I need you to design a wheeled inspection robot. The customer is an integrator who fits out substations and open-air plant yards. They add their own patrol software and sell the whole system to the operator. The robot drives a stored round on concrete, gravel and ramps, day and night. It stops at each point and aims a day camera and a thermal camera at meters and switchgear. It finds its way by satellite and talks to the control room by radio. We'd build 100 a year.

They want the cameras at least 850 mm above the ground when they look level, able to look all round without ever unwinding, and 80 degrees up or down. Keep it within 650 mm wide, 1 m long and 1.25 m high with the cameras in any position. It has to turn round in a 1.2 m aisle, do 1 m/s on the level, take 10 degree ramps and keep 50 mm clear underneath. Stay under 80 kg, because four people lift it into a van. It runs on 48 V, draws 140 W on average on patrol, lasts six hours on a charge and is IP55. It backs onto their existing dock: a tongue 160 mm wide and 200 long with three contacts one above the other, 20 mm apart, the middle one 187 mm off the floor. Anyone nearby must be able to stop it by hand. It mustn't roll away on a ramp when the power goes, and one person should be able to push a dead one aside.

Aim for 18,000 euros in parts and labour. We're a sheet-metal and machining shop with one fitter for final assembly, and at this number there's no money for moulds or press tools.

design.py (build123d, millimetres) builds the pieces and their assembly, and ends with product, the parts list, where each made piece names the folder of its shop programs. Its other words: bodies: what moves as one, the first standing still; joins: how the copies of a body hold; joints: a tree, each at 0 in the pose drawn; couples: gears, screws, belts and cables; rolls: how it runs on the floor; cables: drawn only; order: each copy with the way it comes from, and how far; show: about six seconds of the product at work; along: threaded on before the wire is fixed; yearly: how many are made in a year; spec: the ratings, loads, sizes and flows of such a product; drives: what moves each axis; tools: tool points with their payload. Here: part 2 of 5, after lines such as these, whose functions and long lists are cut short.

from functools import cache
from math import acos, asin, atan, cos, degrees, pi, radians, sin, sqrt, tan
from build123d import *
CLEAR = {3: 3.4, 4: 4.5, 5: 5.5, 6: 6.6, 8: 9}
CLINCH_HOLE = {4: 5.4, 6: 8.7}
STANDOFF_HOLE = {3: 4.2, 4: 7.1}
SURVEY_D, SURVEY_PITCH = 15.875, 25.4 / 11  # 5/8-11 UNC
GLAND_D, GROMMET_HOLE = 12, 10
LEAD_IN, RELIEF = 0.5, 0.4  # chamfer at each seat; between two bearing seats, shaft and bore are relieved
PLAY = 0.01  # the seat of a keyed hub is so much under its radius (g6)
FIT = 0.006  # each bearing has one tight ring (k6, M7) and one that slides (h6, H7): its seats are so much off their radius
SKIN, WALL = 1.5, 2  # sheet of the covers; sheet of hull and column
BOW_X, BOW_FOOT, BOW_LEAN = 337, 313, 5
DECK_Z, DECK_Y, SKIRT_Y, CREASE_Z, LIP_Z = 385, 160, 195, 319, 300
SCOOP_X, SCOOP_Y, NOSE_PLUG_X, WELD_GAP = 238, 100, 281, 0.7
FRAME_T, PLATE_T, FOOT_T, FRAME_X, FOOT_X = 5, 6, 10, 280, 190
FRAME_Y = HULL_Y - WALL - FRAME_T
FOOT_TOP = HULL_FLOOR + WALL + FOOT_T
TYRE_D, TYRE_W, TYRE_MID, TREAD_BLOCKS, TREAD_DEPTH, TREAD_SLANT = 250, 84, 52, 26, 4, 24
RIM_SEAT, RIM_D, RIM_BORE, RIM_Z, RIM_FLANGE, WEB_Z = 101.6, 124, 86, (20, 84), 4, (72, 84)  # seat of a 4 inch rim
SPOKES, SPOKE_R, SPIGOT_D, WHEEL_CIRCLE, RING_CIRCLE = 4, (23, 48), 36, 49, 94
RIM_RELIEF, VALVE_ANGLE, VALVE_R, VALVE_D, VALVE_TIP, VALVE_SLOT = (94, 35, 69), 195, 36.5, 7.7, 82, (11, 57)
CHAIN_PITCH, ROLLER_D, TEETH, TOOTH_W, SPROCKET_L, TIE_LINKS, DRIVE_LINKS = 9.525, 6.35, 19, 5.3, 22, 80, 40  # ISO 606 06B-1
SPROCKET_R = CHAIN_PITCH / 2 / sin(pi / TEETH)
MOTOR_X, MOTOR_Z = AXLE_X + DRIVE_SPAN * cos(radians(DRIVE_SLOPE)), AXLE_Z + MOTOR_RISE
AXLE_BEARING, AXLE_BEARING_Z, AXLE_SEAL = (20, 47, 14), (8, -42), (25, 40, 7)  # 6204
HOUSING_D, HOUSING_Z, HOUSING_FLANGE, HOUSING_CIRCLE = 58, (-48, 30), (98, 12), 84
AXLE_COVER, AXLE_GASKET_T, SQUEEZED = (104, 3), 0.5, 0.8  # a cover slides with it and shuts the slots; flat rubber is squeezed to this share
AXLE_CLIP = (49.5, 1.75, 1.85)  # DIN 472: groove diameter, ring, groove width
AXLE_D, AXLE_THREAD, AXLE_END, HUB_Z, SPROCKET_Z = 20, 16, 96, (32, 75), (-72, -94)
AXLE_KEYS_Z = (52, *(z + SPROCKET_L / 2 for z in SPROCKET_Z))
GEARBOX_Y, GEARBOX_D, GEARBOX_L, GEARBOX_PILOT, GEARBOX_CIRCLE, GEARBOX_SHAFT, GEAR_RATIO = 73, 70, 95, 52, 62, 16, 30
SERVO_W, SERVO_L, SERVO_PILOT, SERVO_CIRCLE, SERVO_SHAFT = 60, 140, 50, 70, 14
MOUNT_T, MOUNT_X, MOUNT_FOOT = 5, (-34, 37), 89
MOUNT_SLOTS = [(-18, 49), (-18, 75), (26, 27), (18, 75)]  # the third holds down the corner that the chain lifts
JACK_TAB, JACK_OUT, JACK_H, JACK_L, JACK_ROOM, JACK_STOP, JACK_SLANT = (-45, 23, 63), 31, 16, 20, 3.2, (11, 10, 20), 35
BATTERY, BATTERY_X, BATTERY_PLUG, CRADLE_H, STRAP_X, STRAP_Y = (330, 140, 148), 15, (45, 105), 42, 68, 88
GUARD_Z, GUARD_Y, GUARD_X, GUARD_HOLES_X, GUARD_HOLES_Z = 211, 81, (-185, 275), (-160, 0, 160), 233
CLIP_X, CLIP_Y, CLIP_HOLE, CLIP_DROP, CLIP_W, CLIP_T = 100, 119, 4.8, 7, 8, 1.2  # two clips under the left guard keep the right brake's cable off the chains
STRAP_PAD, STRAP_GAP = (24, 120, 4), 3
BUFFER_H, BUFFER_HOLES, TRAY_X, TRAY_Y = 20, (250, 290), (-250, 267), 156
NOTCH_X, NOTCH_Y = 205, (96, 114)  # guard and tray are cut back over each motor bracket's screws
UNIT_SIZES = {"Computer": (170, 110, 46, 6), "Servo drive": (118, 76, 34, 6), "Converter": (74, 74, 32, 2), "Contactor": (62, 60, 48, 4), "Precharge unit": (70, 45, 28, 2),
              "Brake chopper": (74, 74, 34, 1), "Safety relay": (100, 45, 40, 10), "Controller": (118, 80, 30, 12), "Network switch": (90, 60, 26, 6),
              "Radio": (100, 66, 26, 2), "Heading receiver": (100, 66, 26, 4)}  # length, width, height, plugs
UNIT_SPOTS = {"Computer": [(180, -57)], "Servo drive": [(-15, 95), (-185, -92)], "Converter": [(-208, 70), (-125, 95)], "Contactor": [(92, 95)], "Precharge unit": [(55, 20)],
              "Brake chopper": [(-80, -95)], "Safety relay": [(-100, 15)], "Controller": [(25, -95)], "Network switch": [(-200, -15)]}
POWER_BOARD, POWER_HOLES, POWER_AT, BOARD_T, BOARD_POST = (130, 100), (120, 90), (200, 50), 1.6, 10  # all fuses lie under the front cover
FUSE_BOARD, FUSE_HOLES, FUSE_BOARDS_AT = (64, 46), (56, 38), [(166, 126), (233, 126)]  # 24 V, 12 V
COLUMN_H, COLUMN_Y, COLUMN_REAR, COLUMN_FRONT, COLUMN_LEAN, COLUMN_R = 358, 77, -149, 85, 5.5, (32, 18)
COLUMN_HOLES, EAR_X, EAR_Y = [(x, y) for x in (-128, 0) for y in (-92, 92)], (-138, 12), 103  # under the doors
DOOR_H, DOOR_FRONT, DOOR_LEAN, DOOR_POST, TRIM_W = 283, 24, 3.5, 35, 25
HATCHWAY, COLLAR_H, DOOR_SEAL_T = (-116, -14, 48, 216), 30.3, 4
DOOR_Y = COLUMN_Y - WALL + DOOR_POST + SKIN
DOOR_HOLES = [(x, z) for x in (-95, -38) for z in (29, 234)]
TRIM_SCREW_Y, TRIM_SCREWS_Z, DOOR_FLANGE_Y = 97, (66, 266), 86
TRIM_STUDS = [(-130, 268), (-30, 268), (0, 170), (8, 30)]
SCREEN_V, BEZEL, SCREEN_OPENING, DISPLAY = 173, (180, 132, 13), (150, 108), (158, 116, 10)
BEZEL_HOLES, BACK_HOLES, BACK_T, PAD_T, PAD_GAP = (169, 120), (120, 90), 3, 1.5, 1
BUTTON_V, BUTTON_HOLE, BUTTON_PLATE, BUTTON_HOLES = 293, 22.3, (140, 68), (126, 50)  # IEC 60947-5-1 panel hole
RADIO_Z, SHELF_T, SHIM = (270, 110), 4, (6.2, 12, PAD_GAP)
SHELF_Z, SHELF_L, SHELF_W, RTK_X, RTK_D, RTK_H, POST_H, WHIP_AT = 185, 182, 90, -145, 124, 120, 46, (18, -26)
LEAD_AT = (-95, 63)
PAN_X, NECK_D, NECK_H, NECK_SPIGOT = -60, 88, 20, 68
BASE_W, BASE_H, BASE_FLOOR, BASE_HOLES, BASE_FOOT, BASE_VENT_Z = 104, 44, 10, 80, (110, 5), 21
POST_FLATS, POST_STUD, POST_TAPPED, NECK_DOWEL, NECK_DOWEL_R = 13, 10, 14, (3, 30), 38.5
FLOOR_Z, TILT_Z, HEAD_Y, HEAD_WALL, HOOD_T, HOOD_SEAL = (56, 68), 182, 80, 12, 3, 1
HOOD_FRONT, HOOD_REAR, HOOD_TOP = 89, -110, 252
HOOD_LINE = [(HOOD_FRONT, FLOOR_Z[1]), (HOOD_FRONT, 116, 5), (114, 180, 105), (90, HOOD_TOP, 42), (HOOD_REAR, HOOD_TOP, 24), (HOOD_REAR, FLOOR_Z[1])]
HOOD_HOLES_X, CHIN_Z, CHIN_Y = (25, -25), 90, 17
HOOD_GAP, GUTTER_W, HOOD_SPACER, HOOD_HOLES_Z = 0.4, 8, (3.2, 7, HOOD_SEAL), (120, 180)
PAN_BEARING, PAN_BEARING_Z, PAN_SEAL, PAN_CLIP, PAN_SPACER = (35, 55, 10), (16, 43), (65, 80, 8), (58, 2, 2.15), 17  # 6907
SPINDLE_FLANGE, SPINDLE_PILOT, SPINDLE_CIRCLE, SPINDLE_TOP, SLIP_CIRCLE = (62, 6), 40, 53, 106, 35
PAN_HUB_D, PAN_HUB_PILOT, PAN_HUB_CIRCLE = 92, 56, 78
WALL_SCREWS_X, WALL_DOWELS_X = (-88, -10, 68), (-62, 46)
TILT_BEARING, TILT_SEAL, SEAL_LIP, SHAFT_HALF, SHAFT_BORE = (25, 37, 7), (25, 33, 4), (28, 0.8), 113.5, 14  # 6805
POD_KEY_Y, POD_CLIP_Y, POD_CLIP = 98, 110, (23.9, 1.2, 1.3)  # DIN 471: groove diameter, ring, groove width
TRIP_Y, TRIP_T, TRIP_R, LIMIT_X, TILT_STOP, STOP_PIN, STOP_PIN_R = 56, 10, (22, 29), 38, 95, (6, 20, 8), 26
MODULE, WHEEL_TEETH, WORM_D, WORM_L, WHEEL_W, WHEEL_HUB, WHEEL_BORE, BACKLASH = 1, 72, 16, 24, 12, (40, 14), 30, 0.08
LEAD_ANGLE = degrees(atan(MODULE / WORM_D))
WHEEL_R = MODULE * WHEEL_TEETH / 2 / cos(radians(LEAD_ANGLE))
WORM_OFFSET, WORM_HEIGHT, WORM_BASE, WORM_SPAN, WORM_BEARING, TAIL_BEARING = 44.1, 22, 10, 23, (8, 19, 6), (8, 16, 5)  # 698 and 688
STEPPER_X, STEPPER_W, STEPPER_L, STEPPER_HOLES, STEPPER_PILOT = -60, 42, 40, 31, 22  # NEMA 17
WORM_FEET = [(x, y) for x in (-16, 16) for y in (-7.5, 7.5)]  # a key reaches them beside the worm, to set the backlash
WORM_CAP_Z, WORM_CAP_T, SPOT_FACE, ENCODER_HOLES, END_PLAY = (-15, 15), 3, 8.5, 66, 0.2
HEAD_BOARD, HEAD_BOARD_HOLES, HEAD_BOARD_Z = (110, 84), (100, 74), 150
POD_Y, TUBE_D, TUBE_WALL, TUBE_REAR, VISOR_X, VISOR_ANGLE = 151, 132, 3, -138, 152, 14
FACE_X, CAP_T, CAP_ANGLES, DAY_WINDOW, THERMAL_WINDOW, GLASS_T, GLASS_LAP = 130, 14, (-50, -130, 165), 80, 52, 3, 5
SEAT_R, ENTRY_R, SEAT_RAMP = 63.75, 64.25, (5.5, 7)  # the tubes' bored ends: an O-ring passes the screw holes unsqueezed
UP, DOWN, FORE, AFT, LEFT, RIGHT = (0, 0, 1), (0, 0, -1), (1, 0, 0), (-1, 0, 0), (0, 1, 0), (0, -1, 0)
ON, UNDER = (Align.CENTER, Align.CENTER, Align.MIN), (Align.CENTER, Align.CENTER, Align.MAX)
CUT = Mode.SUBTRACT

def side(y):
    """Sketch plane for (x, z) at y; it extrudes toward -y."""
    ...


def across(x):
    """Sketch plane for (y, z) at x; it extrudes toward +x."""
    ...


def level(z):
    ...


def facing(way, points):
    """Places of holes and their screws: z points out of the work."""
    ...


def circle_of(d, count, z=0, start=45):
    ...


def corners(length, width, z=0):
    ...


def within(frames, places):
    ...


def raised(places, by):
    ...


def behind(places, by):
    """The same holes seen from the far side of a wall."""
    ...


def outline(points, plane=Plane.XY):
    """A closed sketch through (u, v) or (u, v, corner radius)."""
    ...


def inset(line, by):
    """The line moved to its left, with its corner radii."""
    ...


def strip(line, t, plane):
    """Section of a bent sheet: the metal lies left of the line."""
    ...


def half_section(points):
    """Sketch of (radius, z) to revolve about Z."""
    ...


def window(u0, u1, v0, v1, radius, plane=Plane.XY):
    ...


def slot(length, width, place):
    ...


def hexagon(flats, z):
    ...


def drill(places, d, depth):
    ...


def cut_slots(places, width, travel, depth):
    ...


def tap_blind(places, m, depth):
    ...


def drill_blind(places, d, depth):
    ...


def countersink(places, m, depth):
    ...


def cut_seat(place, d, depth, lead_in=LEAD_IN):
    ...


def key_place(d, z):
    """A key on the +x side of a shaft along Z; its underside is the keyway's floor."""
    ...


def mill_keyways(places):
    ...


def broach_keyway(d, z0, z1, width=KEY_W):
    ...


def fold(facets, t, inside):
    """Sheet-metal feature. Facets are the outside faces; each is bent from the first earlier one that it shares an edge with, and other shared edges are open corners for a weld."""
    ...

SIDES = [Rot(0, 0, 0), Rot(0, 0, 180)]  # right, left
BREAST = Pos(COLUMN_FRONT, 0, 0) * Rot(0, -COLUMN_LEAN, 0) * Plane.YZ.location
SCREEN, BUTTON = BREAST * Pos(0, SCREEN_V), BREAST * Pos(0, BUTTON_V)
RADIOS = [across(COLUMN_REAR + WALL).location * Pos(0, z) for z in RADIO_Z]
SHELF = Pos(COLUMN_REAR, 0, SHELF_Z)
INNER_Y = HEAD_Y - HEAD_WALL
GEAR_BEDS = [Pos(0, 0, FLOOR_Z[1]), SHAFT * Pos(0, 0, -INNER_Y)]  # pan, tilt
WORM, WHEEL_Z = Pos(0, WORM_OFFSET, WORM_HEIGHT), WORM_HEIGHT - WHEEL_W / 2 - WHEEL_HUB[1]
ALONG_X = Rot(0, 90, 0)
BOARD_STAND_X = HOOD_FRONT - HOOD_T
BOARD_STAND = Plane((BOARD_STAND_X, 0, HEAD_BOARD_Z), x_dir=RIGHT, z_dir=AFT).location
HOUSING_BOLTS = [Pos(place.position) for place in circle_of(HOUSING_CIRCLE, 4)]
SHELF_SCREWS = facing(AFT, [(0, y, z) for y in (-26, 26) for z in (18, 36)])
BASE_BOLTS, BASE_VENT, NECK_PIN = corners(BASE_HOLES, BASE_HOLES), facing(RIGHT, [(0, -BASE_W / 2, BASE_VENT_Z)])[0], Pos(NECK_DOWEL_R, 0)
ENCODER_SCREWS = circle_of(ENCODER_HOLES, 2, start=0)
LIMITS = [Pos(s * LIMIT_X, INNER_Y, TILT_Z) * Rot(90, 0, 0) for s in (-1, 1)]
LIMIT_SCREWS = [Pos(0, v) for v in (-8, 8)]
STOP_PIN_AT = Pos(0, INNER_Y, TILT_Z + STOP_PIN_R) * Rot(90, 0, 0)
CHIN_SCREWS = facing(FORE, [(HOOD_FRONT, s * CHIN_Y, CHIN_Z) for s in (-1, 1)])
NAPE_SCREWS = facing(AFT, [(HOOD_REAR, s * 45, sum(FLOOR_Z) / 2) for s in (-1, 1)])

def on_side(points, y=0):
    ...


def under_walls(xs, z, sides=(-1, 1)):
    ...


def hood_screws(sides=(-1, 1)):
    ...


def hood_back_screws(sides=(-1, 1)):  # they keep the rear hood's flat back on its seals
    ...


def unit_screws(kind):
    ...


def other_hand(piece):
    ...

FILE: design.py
def make_battery_strap():
    y, top = BATTERY[1] / 2 + WALL, WALL + BATTERY[2] + STRAP_GAP - CRADLE_H
    with BuildPart() as strap:
        extrude(strip([(-STRAP_Y - 10, 0), (-y, 0), (-y, top), (y, top), (y, 0), (STRAP_Y + 10, 0)], WALL, across(0)), 12, both=True)
        drill([Pos(0, s * STRAP_Y, WALL) for s in (-1, 1)], 5.5, WALL)
    return strap.part


def make_strap_pad():
    with BuildPart() as pad:
        Box(*STRAP_PAD, align=UNDER)
    return pad.part


def bracket_notch(y):
    return window(NOTCH_X, BOW_X, -y, -SKIRT_Y, 5)


def make_chain_guard():
    top = GUARD_Z + SKIN
    with BuildPart() as guard:
        extrude(strip([(-FRAME_Y, GUARD_HOLES_Z + 10), (-FRAME_Y, GUARD_Z), (-GUARD_Y, GUARD_Z), (-GUARD_Y, GUARD_Z - 30)], SKIN, across(GUARD_X[0])), GUARD_X[1] - GUARD_X[0])
        extrude(bracket_notch(NOTCH_Y[0]), DECK_Z, mode=CUT)
        drill(on_side([(x, GUARD_HOLES_Z) for x in GUARD_HOLES_X], -FRAME_Y), 5, SKIN)
        drill(corners(*BUFFER_HOLES, top)[::2], CLINCH_HOLE[4], SKIN)
        drill([Pos(s * CLIP_X, -CLIP_Y, top) for s in (-1, 1)], CLIP_HOLE, SKIN)
    return guard.part


def make_electronics_tray():
    with BuildPart() as tray:
        extrude(strip([(-TRAY_Y, 18), (-TRAY_Y, -WALL), (TRAY_Y, -WALL), (TRAY_Y, 18)], WALL, across(TRAY_X[0])), TRAY_X[1] - TRAY_X[0])
        for turn in SIDES:
            extrude(turn * bracket_notch(NOTCH_Y[1]), 20, both=True, mode=CUT)
        drill([Pos(spot) * hole for kind, spots in UNIT_SPOTS.items() for spot in spots for hole in behind(unit_screws(kind), 0)] + corners(*BUFFER_HOLES), CLEAR[4], WALL)
        drill(within([Pos(POWER_AT)], corners(*POWER_HOLES)) + within(map(Pos, FUSE_BOARDS_AT), corners(*FUSE_HOLES)), STANDOFF_HOLE[3], WALL)
        for (x, y), (length, width, *_) in [(POWER_AT, POWER_BOARD), *((UNIT_SPOTS[kind][0], UNIT_SIZES[kind]) for kind in ("Computer", "Controller", "Network switch"))]:
            extrude(window(x + 18 - length / 2, x - 18 + length / 2, y + 15 - width / 2, y - 15 + width / 2, 8), -WALL, mode=CUT)
    return tray.part


# ================================================================ Wheels and their drives

AXLE_RELIEF = AXLE_BEARING_Z[1] + AXLE_BEARING[2] + 2, AXLE_BEARING_Z[0] - 2  # between the two seats
AXLE_COVER_Z = SQUEEZED * AXLE_GASKET_T + AXLE_COVER[1]


def make_bearing_housing():
    (inner, outer), seat, seal, body, face = HOUSING_Z, AXLE_BEARING[1] / 2 + FIT, AXLE_SEAL[1] / 2, HOUSING_D / 2, -WALL - FRAME_T
    flange, back, shoulder = HOUSING_FLANGE[0] / 2, face - HOUSING_FLANGE[1], AXLE_BEARING_Z[0] + AXLE_BEARING[2]
    with BuildPart() as housing:
        revolve(half_section([(seat + 1, inner), (body, inner), (body, back), (flange, back), (flange, face), (body, face), (body, outer - 1), (body - 1, outer),
                              (seal + LEAD_IN, outer), (seal, outer - LEAD_IN), (seal, shoulder), (seat, shoulder), (seat, inner + 1)]), Axis.Z)
        drill([Pos(0, 0, AXLE_BEARING_Z[1])], AXLE_CLIP[0], AXLE_CLIP[2])
        drill([Pos(0, 0, AXLE_RELIEF[1])], AXLE_BEARING[1] + RELIEF, AXLE_RELIEF[1] - AXLE_RELIEF[0])
        drill(raised(HOUSING_BOLTS, face), 8, HOUSING_FLANGE[1])
    return housing.part


def slot_cover(t):
    with BuildPart() as cover:
        add(make_ring(HOUSING_D + 0.4, AXLE_COVER[0], t))
        drill(raised(HOUSING_BOLTS, t), 8.5, t)
    return cover.part


def make_axle_cover():
    return slot_cover(AXLE_COVER[1])


def make_axle_gasket():
    return slot_cover(AXLE_GASKET_T)


def make_axle():
    seat, r, land, thread = AXLE_D / 2 + FIT, AXLE_D / 2 - PLAY, AXLE_SEAL[0] / 2, AXLE_THREAD / 2
    start, shoulder, relief = SPROCKET_Z[1] + 0.5, AXLE_BEARING_Z[0] + AXLE_BEARING[2], HUB_Z[1] - 2
    with BuildPart() as axle:
        revolve(half_section([(0, start), (r - LEAD_IN, start), (r, start + LEAD_IN), (r, AXLE_BEARING_Z[1] - 1), (seat, AXLE_BEARING_Z[1]), (seat, shoulder), (land, shoulder),
                              (land, HUB_Z[0] - 1.5), (land - LEAD_IN, HUB_Z[0]), (r, HUB_Z[0]), (r, relief - 1), (r - 1, relief), (thread - 1.2, relief), (thread - 1.2, relief + 4),
                              (thread, relief + 4), (thread, AXLE_END - 1.2), (thread - 1.2, AXLE_END), (0, AXLE_END)]), Axis.Z)
        with Locations((0, 0, AXLE_RELIEF[0])):
            add(make_ring(AXLE_D - RELIEF, AXLE_D + 1, AXLE_RELIEF[1] - AXLE_RELIEF[0]), mode=CUT)
        mill_keyways([key_place(AXLE_D, z) for z in AXLE_KEYS_Z])
        tap_blind(facing(DOWN, [(0, 0, start)]), 8, 20)
    return axle.part


@cache
def make_ring(bore, outside, length):
    with BuildPart() as ring:
        Cylinder(outside / 2, length, align=ON)
        Cylinder(bore / 2, length, align=ON, mode=CUT)
    return ring.part


def make_axle_spacer():
    return make_ring(AXLE_D + 0.5, 27, AXLE_BEARING_Z[0] - AXLE_BEARING_Z[1] - AXLE_BEARING[2])


def make_axle_collar():
    return make_ring(AXLE_D + 0.5, 27, AXLE_BEARING_Z[1] - SPROCKET_Z[0] - SPROCKET_L)


def make_wheel_hub():
    (start, end), r, spigot, face = HUB_Z, AXLE_D / 2, SPIGOT_D / 2 - 0.05, WEB_Z[0]
    with BuildPart() as hub:
        revolve(half_section([(r + LEAD_IN, start), (16, start), (16, face - 7), (30, face - 7), (30, face), (spigot, face), (spigot, end - LEAD_IN), (spigot - LEAD_IN, end), (r, end), (r, start + LEAD_IN)]), Axis.Z)
        broach_keyway(AXLE_D, start, end)
        drill(circle_of(WHEEL_CIRCLE, SPOKES, face), 5, 7)
    return hub.part


def spoke_windows():
    """The four openings between the swept spokes."""
    inner, outer = SPOKE_R
    at = lambda radius, angle: (radius * cos(radians(angle)), radius * sin(radians(angle)))
    with BuildSketch() as one:
        with BuildLine():
            RadiusArc(at(inner, 64), at(inner, 112), -inner)
            RadiusArc(at(inner, 112), at(outer, 156), -42)
            RadiusArc(at(outer, 156), at(outer, 80), outer)
            RadiusArc(at(outer, 80), at(inner, 64), 26)
        make_face()
        fillet(one.vertices(), 3.5)
    with BuildSketch(level(WEB_Z[0])) as windows:
        with PolarLocations(0, SPOKES):
            add(one.sketch)
    return windows.sketch


def make_rim():
    seat, face, hole = RIM_SEAT / 2, RIM_Z[1] + RIM_FLANGE, SPIGOT_D / 2
    with BuildPart() as rim:
        revolve(half_section([(RIM_BORE / 2, RIM_Z[0]), (seat - 1, RIM_Z[0]), (seat, RIM_Z[0] + 1), (seat, RIM_Z[1]), (RIM_D / 2, RIM_Z[1]), (RIM_D / 2, face, 3), (SPOKE_R[1] + 6, face),
                              (SPOKE_R[1] + 1, WEB_Z[1]), (hole, WEB_Z[1]), (hole, WEB_Z[0] + LEAD_IN), (hole + LEAD_IN, WEB_Z[0]), (RIM_BORE / 2, WEB_Z[0])]), Axis.Z)
        drill([Pos(0, 0, RIM_RELIEF[2])], RIM_RELIEF[0], RIM_RELIEF[2] - RIM_RELIEF[1])
        cut_slots([Rot(0, 0, VALVE_ANGLE) * Pos(RING_CIRCLE / 2, 0, VALVE_SLOT[1])], VALVE_SLOT[0], 12, VALVE_SLOT[1] - RIM_Z[0])
        extrude(spoke_windows(), face - WEB_Z[0], dir=UP, mode=CUT)
        drill(circle_of(WHEEL_CIRCLE, SPOKES, WEB_Z[1]), CLEAR[5], WEB_Z[1] - WEB_Z[0])
        tap_blind(behind(circle_of(RING_CIRCLE, 6, RIM_Z[0]), 0), 4, 10)
    return rim.part


def make_rim_ring():
    with BuildPart() as ring:
        add(make_ring(RIM_BORE - 8, RIM_D, RIM_FLANGE))
        drill(circle_of(RING_CIRCLE, 6, RIM_FLANGE), CLEAR[4], RIM_FLANGE)
    return ring.part


def make_tyre():  # cover and inner tube as one solid
    r, half, bead, seat = TYRE_D / 2, TYRE_W / 2, (RIM_Z[1] - RIM_Z[0]) / 2, RIM_SEAT / 2 - 1.1  # the beads stretch onto the rim
    flank = [(seat, bead), (RIM_D / 2 + 1, bead), (75, half, 14), (102, half, 30), (r - 8, half - 9, 16)]
    line = [(p[0], -p[1], *p[2:]) for p in flank] + [(r, -10, 40), (r, 10, 40)] + flank[::-1]
    groove = [(r + 2, 2), (r - TREAD_DEPTH, 2), (r - TREAD_DEPTH, 12), (r - 12, 34), (r - 24, half + 6), (r + 2, half + 6)]
    with BuildPart() as grooves:
        for s in (-1, 1):
            extrude(outline([(u, s * v) for u, v in groove], Plane(Rot(0, 0, (2 + s) * 90 / TREAD_BLOCKS) * Rot(90 + s * TREAD_SLANT, 0, 0))), 3, both=True)
    with BuildPart() as tyre:
        revolve(half_section(line), Axis.Z)
        for z in (-20, 16):
            with Locations((0, 0, z)):
                add(make_ring(TYRE_D - 4 * TREAD_DEPTH, TYRE_D + 2, 4), mode=CUT)
        with PolarLocations(0, TREAD_BLOCKS):
            add(grooves.part, mode=CUT)
        revolve(half_section([(seat, 6 - bead), (r - 14, 6 - bead, 20), (r - 14, bead - 6, 20), (seat, bead - 6)]), Axis.Z, mode=CUT)  # room of the inner tube
        with Locations((0, 0, 5 - bead)):
            add(make_ring(2 * seat, RIM_SEAT + 3, 2 * (bead - 5)))
        radial = Plane(Rot(0, 0, VALVE_ANGLE) * Plane.XZ.location)
        with BuildLine(radial) as stem:  # the tube's bent valve ends between two spokes
            FilletPolyline((VALVE_R, VALVE_TIP - TYRE_MID), (VALVE_R, 0), (RIM_SEAT / 2 + 3, 0), radius=6)
        for d, mode in ((VALVE_D, Mode.ADD), (3, CUT)):
            with BuildSketch(Plane(radial.from_local_coords((VALVE_R, VALVE_TIP - TYRE_MID)))):
                Circle(d / 2)
            sweep(path=stem.line, mode=mode)
    return tyre.part


def make_motor_bracket():
    drop, (tab, near, far) = FOOT_TOP - MOTOR_Z, JACK_TAB
    with BuildPart() as bracket:
        extrude(strip([(drop, MOUNT_FOOT), (drop, 0), (GEARBOX_D / 2, 0)], MOUNT_T, across(MOUNT_X[0])), MOUNT_X[1] - MOUNT_X[0])
        extrude(strip([(tab, drop + JACK_H + 8), (tab, drop), (0, drop)], MOUNT_T, level(near)), far - near)  # its jack screw bears the chain's pull
        drill(facing(AFT, [(tab, drop + JACK_H, JACK_OUT)]), 6, MOUNT_T)
        drill([Pos(0, 0, MOUNT_T)], GEARBOX_PILOT + 0.3, MOUNT_T)
        drill(circle_of(GEARBOX_CIRCLE, 4, MOUNT_T), CLEAR[5], MOUNT_T)
        for x, z in MOUNT_SLOTS:  # they set the chain's tension
            extrude(slot(13, CLEAR[6], Pos(x, drop, z) * Rot(-90, 0, 0)), MOUNT_T, mode=CUT)
    return bracket.part


@cache
def make_sprocket(bore, key, set_screw=False):
    with BuildPart() as sprocket:
        with BuildSketch():
            Circle(SPROCKET_R + 2)
            with PolarLocations(SPROCKET_R, TEETH):
                Circle(ROLLER_D / 2 + 0.05, mode=CUT)
                Polygon((-1.2, -2.9), (3, -4.7), (3, 4.7), (-1.2, 2.9), align=None, mode=CUT)
        extrude(amount=TOOTH_W)
        Cylinder(20, SPROCKET_L, align=ON)
        drill([Pos(0, 0, SPROCKET_L)], bore, SPROCKET_L)
        broach_keyway(bore, 0, SPROCKET_L, key)
        if set_screw:
            drill(facing(LEFT, [(0, 20, 15)]), 6, 20)
    return sprocket.part


def make_chain(links, phase):
    """A closed roller chain round two sprockets: one at the origin, one toward -x."""
    run, wrap, pins = (links - TEETH) / 2, TEETH / 2, []
    for k in range(links):
        half, s = divmod((k + phase + wrap / 2) % links, links / 2)
        angle = min(s, wrap) * 2 * pi / TEETH - pi / 2
        pin = Vector(SPROCKET_R * cos(angle) - max(s - wrap, 0) * CHAIN_PITCH, SPROCKET_R * sin(angle))
        pins.append(Vector(-run * CHAIN_PITCH, 0) - pin if half else pin)
    with BuildPart() as chain:
        with BuildSketch(level(-2.5), level(TOOTH_W + 0.2)), Locations((-run * CHAIN_PITCH / 2, 0)):  # link plates as two bands
            SlotCenterToCenter(run * CHAIN_PITCH, 2 * SPROCKET_R + 8.2)
            SlotCenterToCenter(run * CHAIN_PITCH, 2 * SPROCKET_R - 8.2, mode=CUT)
        extrude(amount=2.3)
        with BuildSketch(level(-1)), Locations(*pins):
            Circle(ROLLER_D / 2)
        extrude(amount=TOOTH_W + 2)
    return chain.part


HUB_CLAMP = facing(LEFT, [(11.5, 4, 7)])[0]


def make_gearbox():
    with BuildPart() as case:
        Cylinder(GEARBOX_D / 2, GEARBOX_L - 28, align=UNDER)
        extrude(window(-31, 31, -31, 31, 4, level(-GEARBOX_L)), 28)
        Cylinder(GEARBOX_PILOT / 2, 3, align=ON)
        drill([Pos(0, 0, 3)], 20.1, 33)
        drill(behind([Pos()], GEARBOX_L), SERVO_PILOT, 4)
        drill(behind([Pos()], GEARBOX_L), 42, 22)
        drill(behind([Pos()], GEARBOX_L), 26.1, GEARBOX_L - 30)
        drill([Pos(0, 0, 5 - GEARBOX_L) * HUB_CLAMP * Pos(0, 0, 27)], 8, 20)
        drill(circle_of(GEARBOX_CIRCLE, 4) + behind(circle_of(SERVO_CIRCLE, 4), GEARBOX_L), 5, 12)
    return case.part


def make_gearbox_output():
    with BuildPart() as shaft:
        revolve(half_section([(0, -30), (10, -30), (10, 5), (GEARBOX_SHAFT / 2, 5), (GEARBOX_SHAFT / 2, 35), (0, 35)]), Axis.Z)
        extrude(slot(25, 5, key_place(GEARBOX_SHAFT + 1, 21)), 5)
    return shaft.part


def make_gearbox_input():
    with BuildPart() as clamp:
        Cylinder(13, GEARBOX_L - 35.5, align=ON)
        Cylinder(18, 14, align=ON)
        Cylinder(SERVO_SHAFT / 2, 27, align=ON, mode=CUT)
        extrude(window(0, 18, -0.75, 0.75, 0), 27, mode=CUT)
        drill([HUB_CLAMP], 4, 18)
        drill([HUB_CLAMP], CLEAR[4], 4)
        drill(raised([HUB_CLAMP], 14), 7.6, 14)
    return clamp.part


SERVO_PLUGS = [Pos(0, SERVO_W / 2, z) * Rot(-90, 0, 0) for z in (-85, -122)]
BRAKE_LUG = Pos(-18, SERVO_W / 2 + 13, -103.5) * Rot(0, -90, 0)  # socket of the hand release's cable


def make_servo_motor():
    with BuildPart() as motor:
        Box(SERVO_W, SERVO_W, SERVO_L, align=UNDER)
        chamfer(motor.edges().filter_by(Axis.Z), 2)
        with Locations(*corners(SERVO_W, SERVO_W, -7)):
            Box(21, 21, SERVO_L, align=UNDER, mode=CUT)
        Cylinder(SERVO_PILOT / 2, 3, align=ON)
        drill([Pos(0, 0, 3)], SERVO_SHAFT + 0.1, 63)
        drill(circle_of(SERVO_CIRCLE, 4), CLEAR[5], 7)
        with Locations(*SERVO_PLUGS):
            Box(18, 18, 10, align=ON)
        with Locations(BRAKE_LUG * Pos(0, -4)):
            Box(10, 18, 12, align=UNDER)
    return motor.part


def make_rod(d, z0, z1):
    with BuildPart() as rod:
        with Locations((0, 0, z0)):
            Cylinder(d / 2, z1 - z0, align=ON)
    return rod.part


# ================================================================ Column

COLUMN_LINE = [(COLUMN_FRONT, 0), (COLUMN_FRONT - COLUMN_H * tan(radians(COLUMN_LEAN)), COLUMN_H, COLUMN_R[0]), (COLUMN_REAR, COLUMN_H, COLUMN_R[1]), (COLUMN_REAR, 0)]
CROWN = Pos(PAN_X, 0, COLUMN_H)


def make_column_wrap():
    toe = (BREAST * Pos(0, 0.2)).position
    with BuildPart() as wrap:
        extrude(strip([(toe.X, toe.Z), *COLUMN_LINE[1:]], WALL, side(0)), COLUMN_Y - WALL, both=True)
        drill([CROWN], NECK_SPIGOT + 0.5, WALL)
        drill(within([CROWN], BASE_BOLTS), 7.5, WALL)
        drill([CROWN * NECK_PIN], NECK_DOWEL[0] + 1, WALL)
        drill([Pos(*LEAD_AT, COLUMN_H)], GLAND_D + 0.5, WALL)
        drill([BUTTON], BUTTON_HOLE, WALL)
        drill(within([BUTTON], corners(*BUTTON_HOLES)), STANDOFF_HOLE[3], WALL)
        drill([SCREEN], 30, WALL)
        drill(raised(within(RADIOS, unit_screws("Radio")), WALL), CLEAR[4], WALL)
        drill(within([SHELF], SHELF_SCREWS) + within([SCREEN], corners(*BACK_HOLES)), CLINCH_HOLE[4], WALL)
    return wrap.part


def make_column_side():
    with BuildPart() as panel:
        extrude(outline(COLUMN_LINE, side(WALL)), WALL)
        extrude(window(*HATCHWAY, 10, side(WALL)), WALL, mode=CUT)
        extrude(window(EAR_X[0] - 0.3, EAR_X[1] + 0.3, 0, PLATE_T + PAD_GAP, 0, side(WALL)), WALL, mode=CUT)
        drill(on_side(DOOR_HOLES), STANDOFF_HOLE[4], WALL)
    return panel.part


def footprint(t, holes):
    with BuildPart() as foot:
        extrude(window(COLUMN_REAR + WALL, COLUMN_FRONT - WALL - WELD_GAP, WALL - COLUMN_Y, COLUMN_Y - WALL, 2), t)
        extrude(window(*EAR_X, -EAR_Y, EAR_Y, 5), t)
        extrude(window(-130, 65, -58, 58, 12), t, mode=CUT)
        drill([Pos(x, y, t) for x, y in COLUMN_HOLES], holes, t)
    return foot.part


def make_column_foot():
    return footprint(PLATE_T, CLEAR[6])


def make_column_seal():  # shims in its holes take the bolts' force
    return footprint(PAD_T, SHIM[1])


def make_column_top():
    with BuildPart() as top:
        extrude(window(-68, 68, WALL - COLUMN_Y, COLUMN_Y - WALL, 2), -PLATE_T)
        drill([Pos()], NECK_SPIGOT + 0.5, PLATE_T)
        drill(BASE_BOLTS, CLEAR[6], PLATE_T)
        drill([NECK_PIN], NECK_DOWEL[0] + 0.1, PLATE_T)
        drill([Pos(LEAD_AT[0] - PAN_X, LEAD_AT[1])], GLAND_D, PLATE_T)
    return top.part


def door_edge(z):
    return DOOR_FRONT - z * tan(radians(DOOR_LEAN))


def trim_screws(s):
    return facing((1, 0, tan(radians(DOOR_LEAN))), [(door_edge(z), s * TRIM_SCREW_Y, z) for z in TRIM_SCREWS_Z])


def make_right_door():
    heights = 1, DOOR_H - 4
    rear = lambda y: [(COLUMN_REAR, y, z) for z in heights]
    front = lambda y: [(door_edge(z) - SKIN / cos(radians(DOOR_LEAN)), y, z) for z in heights]
    with BuildPart() as door:
        fold([rear(-DOOR_Y) + front(-DOOR_Y)[::-1], rear(-DOOR_Y) + rear(-COLUMN_Y - 0.5)[::-1], front(-DOOR_Y) + front(-DOOR_FLANGE_Y)[::-1]], SKIN, (PAN_X, 0, DOOR_H / 2))
        drill(on_side(DOOR_HOLES, -DOOR_Y), CLEAR[4], SKIN)
        drill(on_side(TRIM_STUDS, -DOOR_Y), 3.6, SKIN)
        drill(raised(trim_screws(-1), -SKIN), CLINCH_HOLE[4], SKIN)
    return door.part


def make_left_door():
    return other_hand(make_right_door())


def make_right_trim():
    out, wall = -DOOR_Y - SKIN, -COLUMN_Y - 0.5
    rear, corner, foot = ((COLUMN_REAR, DOOR_H), (door_edge(DOOR_H), DOOR_H), (door_edge(1), 1))
    at = lambda y, *points: [(x, y, z) for x, z in points]
    face = at(out, rear, corner, foot, (foot[0] - TRIM_W, 1), (door_edge(DOOR_H - TRIM_W) - TRIM_W, DOOR_H - TRIM_W), (COLUMN_REAR, DOOR_H - TRIM_W))
    with BuildPart() as trim:
        fold([face, at(out, rear, corner) + at(wall, corner, rear), at(out, corner, foot) + at(wall, foot, corner)], SKIN, (PAN_X, 0, DOOR_H / 2))
        drill(on_side(TRIM_STUDS, out), 3, SKIN)
        drill(trim_screws(-1), 5, SKIN)
    return trim.part


def make_left_trim():
    return other_hand(make_right_trim())


def make_door_collar():  # two make a frame
    x, z = (HATCHWAY[1] - HATCHWAY[0]) / 2 + WALL, (HATCHWAY[3] - HATCHWAY[2]) / 2 + WALL
    with BuildPart() as collar:
        extrude(strip([(x, 0), (x, z), (-x, z), (-x, 0)], WALL, side(0)), COLLAR_H / 2, both=True)
    return collar.part


def frame_gasket(outside, inside, t):
    with BuildPart() as gasket:
        with BuildSketch():
            RectangleRounded(*outside, 2)
            RectangleRounded(*inside, 2, mode=CUT)
        extrude(amount=t)
    return gasket.part


def make_door_seal():
    width, height = HATCHWAY[1] - HATCHWAY[0], HATCHWAY[3] - HATCHWAY[2]
    return frame_gasket((width + 12, height + 12), (width - 8, height - 8), DOOR_SEAL_T)


def make_screen_seal():
    return frame_gasket(DISPLAY[:2], SCREEN_OPENING, PAD_T)


def make_screen_back():  # bedded, as are bezel and button plate, in a soft sealant that is not drawn
    with BuildPart() as back:
        extrude(window(-BEZEL[0] / 2, BEZEL[0] / 2, -BEZEL[1] / 2, BEZEL[1] / 2, 3), BACK_T)
        drill([Pos(0, 0, BACK_T)], 30, BACK_T)
        countersink(corners(*BACK_HOLES, BACK_T), 4, BACK_T)
        drill(corners(*BEZEL_HOLES, BACK_T), CLEAR[3], BACK_T)
    return back.part


def make_screen_bezel():
    with BuildPart() as bezel:
        Box(*BEZEL, align=ON)
        fillet(bezel.edges().filter_by(Axis.Z), 3)
        Box(*SCREEN_OPENING, BEZEL[2], align=ON, mode=CUT)
        chamfer(bezel.edges().group_by(Axis.Z)[-1], 1)
        Box(DISPLAY[0] + 0.6, DISPLAY[1] + 0.6, DISPLAY[2] + PAD_GAP, align=ON, mode=CUT)
        drill(behind(corners(*BEZEL_HOLES), 0), 4, 7)
    return bezel.part


def make_display():
    with BuildPart() as display:
        Box(*DISPLAY, align=ON)
        Box(22, 10, 8, align=UNDER)
    return display.part


def make_button_plate():
    with BuildPart() as plate:
        extrude(window(-BUTTON_PLATE[0] / 2, BUTTON_PLATE[0] / 2, -BUTTON_PLATE[1] / 2, BUTTON_PLATE[1] / 2, 4), SKIN)
        drill([Pos(0, 0, SKIN)], BUTTON_HOLE, SKIN)
        drill(corners(*BUTTON_HOLES, SKIN), CLEAR[3], SKIN)
    return plate.part


def make_stop_button():
    with BuildPart() as body:
        revolve(half_section(panel_barrel(42) + [(19, 0), (19, 10), (17, 12), (8, 12), (8, 0), (0, 0)]), Axis.Z)
    return body.part


def make_stop_mushroom():
    with BuildPart() as head:
        revolve(half_section([(0, 4), (7.95, 4), (7.95, 17), (22, 17), (22, 26, 4), (8, 29, 20), (0, 29)]), Axis.Z)
    return head.part


def make_receiver_shelf():
    with BuildPart() as shelf:
        extrude(strip([(-SHELF_L, 22), (-SHELF_L, -SHELF_T), (0, -SHELF_T), (0, 44)], SHELF_T, side(0)), SHELF_W / 2 - 10, both=True)
        extrude(strip([(SHELF_W / 2, -20), (SHELF_W / 2, 0), (-SHELF_W / 2, 0), (-SHELF_W / 2, -20)], SHELF_T, across(-12)), 24 - SHELF_L)
        drill(raised(SHELF_SCREWS, SHELF_T), CLEAR[4], SHELF_T)
        drill([Pos(RTK_X, 0)], CLEAR[8], SHELF_T)
        drill([Pos(RTK_X, 0) * Pos(WHIP_AT)], 13, SHELF_T)
    return shelf.part


def make_receiver_clamp():
    with BuildPart() as clamp:
        Cylinder(17, 24, align=ON)
        with Locations(Pos(0, 0, 13) * Rot(0, 0, -125) * ALONG_X):
            Cylinder(4, 24, align=ON)
            with Locations((0, 0, 20)):
                Cylinder(10, 18, align=ON)
        drill([Pos(0, 0, 24)], 18, 10)
        drill(behind([Pos()], 0), 8, 12)
    return clamp.part


def make_receiver_post():
    with BuildPart() as post:
        revolve(half_section([(0, 14), (9, 14), (9, POST_H - 5), (15, POST_H - 5), (15, POST_H), (SURVEY_D / 2, POST_H), (SURVEY_D / 2, POST_H + 14), (0, POST_H + 14)]), Axis.Z)
    return post.part


def make_rtk_receiver():
    r = RTK_D / 2
    with BuildPart() as receiver:
        revolve(half_section([(0, 0), (r - 7, 0, 8), (r - 1, 72), (r - 2, 72), (r - 2, 79), (r, 79), (r, RTK_H - 14, 10), (r - 18, RTK_H, 20), (0, RTK_H)]), Axis.Z)
        drill(behind([Pos()], 0), SURVEY_D, 18)
        drill(behind([Pos(WHIP_AT)], 0), 8, 8)
        with Locations(Pos(r - 10, 0, 22) * ALONG_X):
            Cylinder(6, 7, align=ON)
    return receiver.part


def make_whip_antenna():
    with BuildPart() as whip:
        revolve(half_section([(0, 6), (4, 6), (4, 0), (5, 0), (5, -44), (2.5, -52), (2.5, -168), (3.5, -169), (3.5, -177, 2), (0, -177)]), Axis.Z)
    return whip.part


# ================================================================ Pan axis

def make_neck():
    bore, spigot, top = SPINDLE_FLANGE[0] / 2 + 0.1, NECK_SPIGOT / 2, NECK_H - PAD_GAP
    with BuildPart() as neck:
        revolve(half_section([(bore, -4), (spigot - LEAD_IN, -4), (spigot, LEAD_IN - 4), (spigot, PAD_GAP), (NECK_D / 2, PAD_GAP), (NECK_D / 2, top), (bore + LEAD_IN, top), (bore, top - LEAD_IN)]), Axis.Z)
        drill(raised([NECK_PIN], top), NECK_DOWEL[0], top - PAD_GAP)  # its dowel clocks the head on the column
    return neck.part


def make_neck_seal():
    with BuildPart() as seal:
        add(make_ring(NECK_SPIGOT + 1, NECK_D, PAD_T))
        drill(raised([NECK_PIN], PAD_T), NECK_DOWEL[0], PAD_T)
    return seal.part


def make_base_post():  # screwed into the base, and set in sealant on the column's bare metal
    with BuildPart() as post:
        extrude(hexagon(POST_FLATS, 0), -NECK_H)
        Cylinder(3, POST_STUD, align=ON)
        drill(behind([Pos()], NECK_H), 6, POST_TAPPED)
    return post.part


def make_pan_base():
    with BuildPart() as base:
        Box(BASE_W, BASE_W, BASE_H, align=ON)
        fillet(base.edges().filter_by(Axis.Z), 5)
        with BuildSketch():
            RectangleRounded(BASE_FOOT[0], BASE_FOOT[0], 8)
        extrude(amount=BASE_FOOT[1])
        cut_seat(Pos(0, 0, BASE_H), PAN_SEAL[1], PAN_SEAL[2] + 1, 2 * LEAD_IN)
        drill([Pos(0, 0, BASE_H)], PAN_SEAL[1] - 4, BASE_H - BASE_FLOOR)
        drill([Pos(0, 0, BASE_H)], SPINDLE_PILOT, BASE_H)
        drill(circle_of(SPINDLE_CIRCLE, 4, BASE_FLOOR), 4, BASE_FLOOR)
        tap_blind(behind(BASE_BOLTS, 0), 6, 14)
        drill_blind(behind([NECK_PIN], 0), NECK_DOWEL[0] + 0.1, 6)
        drill([BASE_VENT], GLAND_D, 16)
    return base.part


PAN_WHEEL_Z = FLOOR_Z[1] + WHEEL_Z
WHEEL_L = WHEEL_HUB[1] + WHEEL_W
PAN_RELIEF = PAN_BEARING_Z[0] + PAN_BEARING[2], PAN_BEARING_Z[1]


def make_pan_spindle():
    (flange, under), pilot, seat, top, nut = SPINDLE_FLANGE, SPINDLE_PILOT / 2 - 0.02, PAN_BEARING[0] / 2 - FIT, WHEEL_BORE / 2, PAN_WHEEL_Z + WHEEL_L
    with BuildPart() as spindle:
        revolve(half_section([(11.25, -under), (flange / 2, -under), (flange / 2, 0), (pilot, 0), (pilot, PAN_BEARING_Z[0] - LEAD_IN), (pilot - LEAD_IN, PAN_BEARING_Z[0]), (seat, PAN_BEARING_Z[0]),
                              (seat, PAN_WHEEL_Z - 2), (seat - LEAD_IN, PAN_WHEEL_Z - 1), (top, PAN_WHEEL_Z - 1), (top, nut - 4), (top - 1.2, nut - 4), (top - 1.2, nut - 1), (top, nut - 1),
                              (top, SPINDLE_TOP - 1.2), (top - 1.2, SPINDLE_TOP), (8, SPINDLE_TOP), (8, 34), (11.25, 34)]), Axis.Z)
        mill_keyways([key_place(WHEEL_BORE, PAN_WHEEL_Z + 11)])
        drill(circle_of(SPINDLE_CIRCLE, 4), CLEAR[4], under)
        tap_blind(behind(circle_of(SLIP_CIRCLE, 3, start=0), under), 3, 7)
    return spindle.part

def make_pan_hub():
    seat, land, pilot, low, top, shoulder = PAN_BEARING[1] / 2 - FIT, PAN_SEAL[0] / 2, PAN_HUB_PILOT / 2 - 0.02, BASE_FLOOR + 1, FLOOR_Z[0], PAN_BEARING_Z[1] + PAN_BEARING[2]
    with BuildPart() as hub:
        revolve(half_section([(seat + LEAD_IN, low), (land - 1, low), (land, low + 2), (land, BASE_H + 2), (PAN_HUB_D / 2, BASE_H + 2), (PAN_HUB_D / 2, top), (pilot, top), (pilot, top + 2.5),
                              (pilot - LEAD_IN, top + 3), (seat - 3, top + 3), (seat - 3, shoulder), (seat, shoulder), (seat, low + LEAD_IN)]), Axis.Z)
        drill([Pos(0, 0, PAN_BEARING_Z[0])], PAN_CLIP[0], PAN_CLIP[2])
        drill([Pos(0, 0, PAN_RELIEF[1])], PAN_BEARING[1] + RELIEF, PAN_RELIEF[1] - PAN_RELIEF[0])
        drill(circle_of(PAN_HUB_CIRCLE, 4, top), 5, top - BASE_H - 2)
    return hub.part


def make_pan_spacer():
    return make_ring(PAN_BEARING[0] + 0.3, 41, PAN_SPACER)


def make_head_floor():
    low, top = FLOOR_Z
    with BuildPart() as floor:
        extrude(window(HOOD_REAR + HOOD_T, HOOD_FRONT - HOOD_T - HOOD_SEAL, -HEAD_Y, HEAD_Y, 1, level(low)), top - low)
        drill([Pos(0, 0, top)], 45, top - low)
        drill(behind([Pos(0, 0, low)], 0), PAN_HUB_PILOT, 3.5)
        drill(circle_of(PAN_HUB_CIRCLE, 4, top), CLEAR[5], top - low)
        drill(circle_of(PAN_HUB_CIRCLE, 4, top), 10, 5.5)
        tap_blind(within(GEAR_BEDS[:1], BED_SCREWS), 4, 7.5)
        drill(under_walls(WALL_SCREWS_X, low), CLEAR[5], top - low)
        drill(under_walls(WALL_DOWELS_X, low), 4, top - low)
        tap_blind(raised(ENCODER_SCREWS, top) + STAND_SCREWS + raised(NAPE_SCREWS, -HOOD_T), 3, 7.5)
    return floor.part


# ================================================================ Worm drive of pan and tilt

def make_worm_bracket():
    half, base, end = STEPPER_W / 2, WORM_BASE - WORM_HEIGHT, WORM_SPAN + WORM_BEARING[2]
    shape = [(STEPPER_X, -WORM_HEIGHT), (end, -WORM_HEIGHT), (end, half), (WORM_SPAN - 1, half), (WORM_SPAN - 1, base, 6.5), (1 - WORM_SPAN, base, 6.5), (1 - WORM_SPAN, half),
             (-end - 2, half), (-end - 2, base, 6.5), (STEPPER_X + 5, base, 6.5), (STEPPER_X + 5, half), (STEPPER_X, half)]
    with BuildPart() as bracket:
        extrude(outline(shape, side(0)), 12, both=True)
        extrude(window(-half, half, -WORM_HEIGHT, half, 0, across(STEPPER_X)), 5)
        cut_seat(across(end).location, WORM_BEARING[1] + 2 * FIT, end + WORM_SPAN - 1)
        cut_seat(across(1 - WORM_SPAN).location, TAIL_BEARING[1] - 2 * FIT, TAIL_BEARING[2] + 1)
        drill([across(end).location], TAIL_BEARING[1] - 2, 2 * end + 6)
        cut_seat(facing(AFT, [(STEPPER_X, 0, 0)])[0], STEPPER_PILOT, 11)
        drill(within([across(STEPPER_X + 5).location], corners(STEPPER_HOLES, STEPPER_HOLES)), CLEAR[3], 5)
        drill([Pos(x, y, base) for x, y in WORM_FEET], CLEAR[4], WORM_BASE)
        drill([Pos(x, y) for x, y in WORM_FEET], SPOT_FACE, -base)
        drill(facing(FORE, [(end, 0, WORM_CAP_Z[1])]), 3, 7)
        tap_blind(facing(FORE, [(end, 0, WORM_CAP_Z[0])]), 3, 8.5)
    return bracket.part


def make_worm_cap():
    with BuildPart() as cap:
        extrude(window(-12, 12, 0.5 - WORM_HEIGHT, STEPPER_W / 2, 2), WORM_CAP_T)
        drill([Pos(0, 0, WORM_CAP_T)], 15, WORM_CAP_T)
        drill([Pos(0, z, WORM_CAP_T) for z in WORM_CAP_Z], CLEAR[3], WORM_CAP_T)
    return cap.part


WORM_ROOT = WORM_D / 2 - 1.25 * MODULE
GROOVE_TIP = pi * MODULE / 2 - 2.5 * MODULE * tan(radians(20)) + BACKLASH


def worm_blank():
    r, tight, easy, tail, end = WORM_D / 2 + MODULE, WORM_BEARING[0] / 2 + FIT / 2, TAIL_BEARING[0] / 2 - FIT / 2, STEPPER_X + 19, WORM_SPAN + WORM_BEARING[2]
    with BuildPart() as blank:
        revolve(half_section([(0, tail), (easy - LEAD_IN, tail), (easy, tail + LEAD_IN), (easy, -WORM_SPAN), (5, -WORM_SPAN), (5, -WORM_L / 2), (r, -WORM_L / 2), (r, WORM_L / 2),
                              (5.5, WORM_L / 2), (5.5, WORM_SPAN), (tight, WORM_SPAN), (tight, end - LEAD_IN), (tight - LEAD_IN, end), (0, end)]), Axis.Z)
    return blank.part


def make_worm():
    lead, depth = pi * MODULE, 2.5 * MODULE
    mouth = GROOVE_TIP / 2 + depth * tan(radians(20))
    with BuildPart() as groove:
        sweep(half_section([(WORM_ROOT, -GROOVE_TIP / 2), (WORM_ROOT + depth, -mouth), (WORM_ROOT + depth, mouth), (WORM_ROOT, GROOVE_TIP / 2)]), Edge.make_helix(lead, lead, WORM_ROOT), is_frenet=True)
    with BuildPart() as worm:
        add(worm_blank(), rotation=(0, 0, 90))
        for k in range(-5, 5):
            with Locations((0, 0, k * lead)):
                add(groove.part, mode=CUT)
    return worm.part


def wheel_blank():
    bore, hub, tip = WHEEL_BORE / 2 + PLAY, WHEEL_HUB[0] / 2, WHEEL_R + 1.6 * MODULE
    with BuildPart() as blank:
        revolve(half_section([(bore + LEAD_IN, 0), (hub - LEAD_IN, 0), (hub, LEAD_IN), (hub, WHEEL_HUB[1]), (tip, WHEEL_HUB[1]), (tip, WHEEL_L), (bore + LEAD_IN, WHEEL_L),
                              (bore, WHEEL_L - LEAD_IN), (bore, LEAD_IN)]), Axis.Z)
        with Locations((0, 0, WHEEL_L - WHEEL_W / 2)):  # the throat wraps the worm, so that the flanks touch along lines
            Torus(WORM_OFFSET, WORM_OFFSET - WHEEL_R - MODULE, mode=CUT)
    return blank.part


def tooth_gap(aside):
    """One involute gap, 20 degrees, half a pitch from +x, so far from the wheel's middle plane; it follows the worm's tip."""
    base, worm = WHEEL_R * cos(radians(20)), WORM_D / 2 + MODULE
    shift, twist = worm - sqrt(worm ** 2 - aside ** 2), degrees(aside * tan(radians(LEAD_ANGLE)) / WHEEL_R)
    root, top = WHEEL_R - 1.25 * MODULE + shift, WHEEL_R + 1.4 * MODULE + shift
    involute = lambda r: tan(acos(base / r)) - acos(base / r)
    half = lambda r: (pi / 2 + (BACKLASH - 2 * shift * tan(radians(20))) / MODULE) / WHEEL_TEETH + involute(r) - involute(WHEEL_R)
    flanks = [[(r * cos(half(r)), s * r * sin(half(r))) for r in (root, (root + top) / 2, top)] for s in (-1, 1)]
    with BuildSketch(level(WHEEL_L - WHEEL_W / 2 + aside).rotated((0, 0, twist + 180 / WHEEL_TEETH))) as gap:
        with BuildLine():
            for flank in flanks:
                ThreePointArc(*flank)
            for k in (0, 2):
                Line(flanks[0][k], flanks[1][k])
        make_face()
    return gap.sketch


WHEEL_SET_SCREW = facing(RIGHT, [(0, -WHEEL_HUB[0] / 2, 10.5)])


def make_worm_wheel():
    with BuildPart() as gap:
        loft([tooth_gap(k * (WHEEL_W + 1) / 4) for k in range(-2, 3)])
    with BuildPart() as wheel:
        add(wheel_blank())
        broach_keyway(WHEEL_BORE, 0, WHEEL_L)
        drill(WHEEL_SET_SCREW, 4, 8)
        with PolarLocations(0, WHEEL_TEETH):
            add(gap.part, mode=CUT)
    return wheel.part


def make_stepper():
    with BuildPart() as motor:
        Box(STEPPER_W, STEPPER_W, STEPPER_L, align=UNDER)
        chamfer(motor.edges().filter_by(Axis.Z), 4)
        Cylinder(STEPPER_PILOT / 2 - 0.02, 2, align=ON)
        drill([Pos(0, 0, 2)], 5.1, 32)
        drill(corners(STEPPER_HOLES, STEPPER_HOLES), 3, 4.5)
        with Locations(STEPPER_PLUG):
            Box(8, 14, 5, align=UNDER)
    return motor.part


def make_coupling():
    with BuildPart() as coupling:
        revolve(half_section([(2.5, 0), (9.5, 0), (9.5, 7), (8, 7), (8, 13), (9.5, 13), (9.5, 20), (4, 20), (4, 11.5), (2.5, 11.5)]), Axis.Z)
    return coupling.part


def make_encoder():
    with BuildPart() as encoder:
        Cylinder(29, 8, align=ON)
        extrude(slot(ENCODER_HOLES + 8, 10, Pos()), 2)
        drill([Pos(0, 0, 8)], 48.6, 8)
        drill(raised(ENCODER_SCREWS, 2), CLEAR[3], 2)
        with Locations(ENCODER_PLUG):
            Box(6, 8, 6, align=UNDER)
    return encoder.part


def make_slip_ring():
    with BuildPart() as capsule:
        Cylinder(22.2, 2.5, align=UNDER)
        Cylinder(11, 30, align=ON)
        drill([Pos(0, 0, 30)], 12.1, 2)
        drill([Pos(0, 0, 28)], 16.1, 22)
        drill(circle_of(SLIP_CIRCLE, 3, start=0), CLEAR[3], 2.5)
    return capsule.part


def make_slip_rotor():
    with BuildPart() as rotor:
        revolve(half_section([(0, 6), (8, 6), (8, 28), (6, 28), (6, 36), (0, 36)]), Axis.Z)
    return rotor.part


STEPPER_PLUG = Pos(-STEPPER_W / 2 - 5, 0, 8 - STEPPER_L) * Rot(0, -90, 0)
ENCODER_PLUG = Rot(0, 0, -35) * Pos(33, 0, 4) * ALONG_X
BED_SCREWS = [Pos(x, WORM_OFFSET + y) for x, y in WORM_FEET]
STAND_SCREWS = [Pos(BOARD_STAND_X - 32, y, FLOOR_Z[1]) for y in (-45, 0, 45)]


# ================================================================ Tilt axis and hoods

def head_wall(s, pockets):
    """The side wall of side s, with its bearing and seal seats cut from inside; the left seat leaves the shaft its end play."""
    inner, shoulder = Plane((0, s * INNER_Y, TILT_Z), z_dir=(0, -s, 0)).location, TILT_BEARING[2] + END_PLAY * (s > 0)
    with BuildPart() as wall:
        extrude(outline(inset(HOOD_LINE, HOOD_T + HOOD_SEAL), side(s * INNER_Y)), -s * HEAD_WALL)
        for sizes in pockets:
            extrude(window(*sizes, 9, side(s * INNER_Y)), -s * (HEAD_WALL - 3), mode=CUT)
        cut_seat(inner, TILT_BEARING[1] + 2 * FIT, shoulder)
        cut_seat(inner * Pos(0, 0, -shoulder), TILT_SEAL[1], HEAD_WALL - SEAL_LIP[1] - shoulder)
        drill([inner], SEAL_LIP[0], HEAD_WALL)
        tap_blind(under_walls(WALL_SCREWS_X, FLOOR_Z[1], [s]), 5, 10)
        drill(under_walls(WALL_DOWELS_X, FLOOR_Z[1], [s]), 4.02, 10)
        drill_blind(under_walls(WALL_DOWELS_X, FLOOR_Z[1], [s]), 3.8, 10)
        tap_blind(raised(hood_screws([s]), -HOOD_T - HOOD_SEAL), 3, 7.5)
        tap_blind(raised(hood_back_screws([s]), -HOOD_T - HOOD_SEAL), 3, 5)
    return wall.part


def make_right_wall():
    with BuildPart() as wall:
        add(head_wall(-1, [(-96, -44, 166, 234), (44, 76, 86, 226), (-96, 34, 86, 114)]))
        tap_blind(within(GEAR_BEDS[1:], BED_SCREWS), 4, 7.5)
        tap_blind(within(GEAR_BEDS[1:], ENCODER_SCREWS), 3, 7.5)
    return wall.part


def make_left_wall():
    with BuildPart() as wall:
        add(head_wall(1, [(-96, -44, 162, 234), (44, 76, 86, 226), (-96, 34, 86, 152)]))
        tap_blind(within(LIMITS, LIMIT_SCREWS), 3, 7.5)
        drill([STOP_PIN_AT], STOP_PIN[0], STOP_PIN[2])
        drill([STOP_PIN_AT], STOP_PIN[0] - 0.2, STOP_PIN[2] + 1)
    return wall.part


SHAFT_KEYS = [key_place(WHEEL_BORE, WHEEL_Z + 13 - INNER_Y), *(key_place(TILT_BEARING[0], s * POD_KEY_Y) for s in (-1, 1)), key_place(WHEEL_BORE, TRIP_Y - 1)]


def make_tilt_shaft():
    seat, journal, middle, collar = TILT_BEARING[0] / 2 + FIT, TILT_BEARING[0] / 2 - PLAY, WHEEL_BORE / 2, WHEEL_Z + WHEEL_L - INNER_Y
    groove, beyond, outboard = POD_CLIP[0] / 2, POD_CLIP_Y + POD_CLIP[2], INNER_Y + TILT_BEARING[2]
    end = [(SHAFT_BORE / 2, SHAFT_HALF), (journal - LEAD_IN, SHAFT_HALF), (journal, SHAFT_HALF - LEAD_IN), (journal, beyond), (groove, beyond), (groove, POD_CLIP_Y), (journal, POD_CLIP_Y),
           (journal, outboard + 0.5), (seat, outboard), (seat, INNER_Y), (middle - 1, INNER_Y), (middle, INNER_Y - 1)]
    with BuildPart() as shaft:
        revolve(half_section(end + [(middle, collar + 6), (middle + 2.5, collar + 6), (middle + 2.5, collar), (middle, collar)] + [(r, -z) for r, z in end[::-1]]), Axis.Z)
        mill_keyways(SHAFT_KEYS)
        extrude(slot(40, 13, Plane((0, 0, 10), x_dir=UP, z_dir=FORE).location), WHEEL_BORE, mode=CUT)  # the cameras' leads enter here
    return shaft.part


TRIP_MAGNET, TRIP_SET_SCREW = facing(LEFT, [(0, TRIP_R[1], TRIP_T / 2)]), facing(RIGHT, [(0, -TRIP_R[0], TRIP_T / 2)])


def make_trip_ring():  # its magnet passes the limit sensors, and 5 degrees later its sector meets the stop pin
    hub, sector = TRIP_R
    edge = radians(TILT_STOP) + asin(STOP_PIN[0] / 2 / STOP_PIN_R)
    x, y = 2 * sector * sin(edge), -2 * sector * cos(edge)
    with BuildPart() as ring:
        with BuildSketch() as cam:
            Circle(sector)
            Polygon((0, 0), (x, y), (0, 2 * sector), (-x, y), align=None, mode=Mode.INTERSECT)
            Circle(hub)
            fillet([v for v in cam.vertices() if v.Y > 1 and Vector(v).length < hub + 1], 2.5)
        extrude(amount=TRIP_T)
        cut_seat(behind([Pos()], 0)[0], WHEEL_BORE + 0.1, TRIP_T)
        broach_keyway(WHEEL_BORE, 0, TRIP_T)
        drill_blind(TRIP_MAGNET, 6.1, 3.5)
        drill(TRIP_SET_SCREW, 4, 10)
    return ring.part


def make_limit_switch():
    with BuildPart() as switch:
        Box(12, 24, 10, align=ON)
        drill(raised(LIMIT_SCREWS, 10), CLEAR[3], 10)
    return switch.part


def make_board_stand():
    with BuildPart() as stand:
        extrude(strip([(BOARD_STAND_X - 40, FLOOR_Z[1]), (BOARD_STAND_X, FLOOR_Z[1]), (BOARD_STAND_X, HEAD_BOARD_Z + 46)], WALL, side(0)), 59, both=True)
        drill(raised(STAND_SCREWS, WALL), CLEAR[3], WALL)
        drill(within([BOARD_STAND], corners(*HEAD_BOARD_HOLES, WALL)) + raised(CHIN_SCREWS, -HOOD_T), STANDOFF_HOLE[3], WALL)
    return stand.part


def hood(s):
    """The front (1) or rear (-1) half of the band that closes the head between its walls."""
    with BuildPart() as half:
        extrude(strip([(HOOD_FRONT, FLOOR_Z[0]), *HOOD_LINE[1:-1], (HOOD_REAR, FLOOR_Z[0])], HOOD_T, side(0)), HEAD_Y, both=True)
        split(bisect_by=across(s * HOOD_GAP / 2), keep=Keep.TOP if s > 0 else Keep.BOTTOM)
        drill(hood_screws() + hood_back_screws() + CHIN_SCREWS + NAPE_SCREWS, 3.6, HOOD_T)
    return half.part


def make_front_hood():
    return hood(1)


def make_rear_hood():
    under, edge = HOOD_TOP - HOOD_T, -HOOD_GAP / 2
    with BuildPart() as rear:
        add(hood(-1))
        extrude(outline([(-10, under), (edge, under), (edge, under - HOOD_SEAL), (GUTTER_W, under - HOOD_SEAL), (GUTTER_W, under - 3.5), (-10, under - 3.5)], side(0)),
                INNER_Y - 1, both=True)  # gutter under the seam
        with Locations((-64, 0, HOOD_TOP)):
            Cone(22, 19, 6, align=ON)
    return rear.part


def make_hood_seal():
    with BuildPart() as seal:
        extrude(strip(inset(HOOD_LINE, HOOD_T + HOOD_SEAL - PAD_T), PAD_T, side(0)), HEAD_WALL / 2, both=True)
        drill([Pos(x, 0, HOOD_TOP) for x in HOOD_HOLES_X], HOOD_SPACER[1], 2 * HOOD_T)
        drill(facing(AFT, [(HOOD_REAR, 0, z) for z in HOOD_HOLES_Z]), HOOD_SPACER[1] - 0.3, 2 * HOOD_T)  # these grip their spacers until the hood is on
    return seal.part


def make_gutter_seal():
    with BuildPart() as seal:
        extrude(window(-HOOD_GAP / 2, GUTTER_W - HOOD_GAP / 2, -INNER_Y, INNER_Y, 0, level(HOOD_TOP - HOOD_T - HOOD_SEAL)), PAD_T)
    return seal.part


def make_floor_seal():
    with BuildPart() as seal:
        extrude(window(-HEAD_Y, HEAD_Y, FLOOR_Z[1] - 10, FLOOR_Z[1], 0, across(HOOD_FRONT - HOOD_T - HOOD_SEAL)), PAD_T)
    return seal.part


# ================================================================ Camera housings and lamps

VISOR = Plane(Pos(VISOR_X, 0, 0) * Rot(0, 90 + VISOR_ANGLE, 0))
CAP_R, TUBE_TIP = SEAT_R - 0.05, VISOR_X + TUBE_D / 2 * tan(radians(VISOR_ANGLE))
FRONT_CAP, REAR_CAP = Pos(FACE_X - WALL - CAP_T, 0, 0) * ALONG_X, Pos(TUBE_REAR + CAP_T, 0, 0) * Rot(0, -90, 0)
TUBE_SHOULDERS = REAR_CAP.position.X + 0.5, FRONT_CAP.position.X


def tube_blank():
    """The tube along Z, with the seat, ramp and entry that are bored in each end after welding."""
    bore, (rear, front), (near, far) = TUBE_D / 2 - TUBE_WALL, TUBE_SHOULDERS, SEAT_RAMP
    with BuildPart() as blank:
        revolve(half_section([(ENTRY_R, TUBE_REAR), (TUBE_D / 2, TUBE_REAR), (TUBE_D / 2, TUBE_TIP + 1), (ENTRY_R, TUBE_TIP + 1), (ENTRY_R, front + far), (SEAT_R, front + near), (SEAT_R, front),
                              (bore, front), (bore, rear), (SEAT_R, rear), (SEAT_R, REAR_CAP.position.X - near), (ENTRY_R, REAR_CAP.position.X - far)]), Axis.Z)
    return blank.part
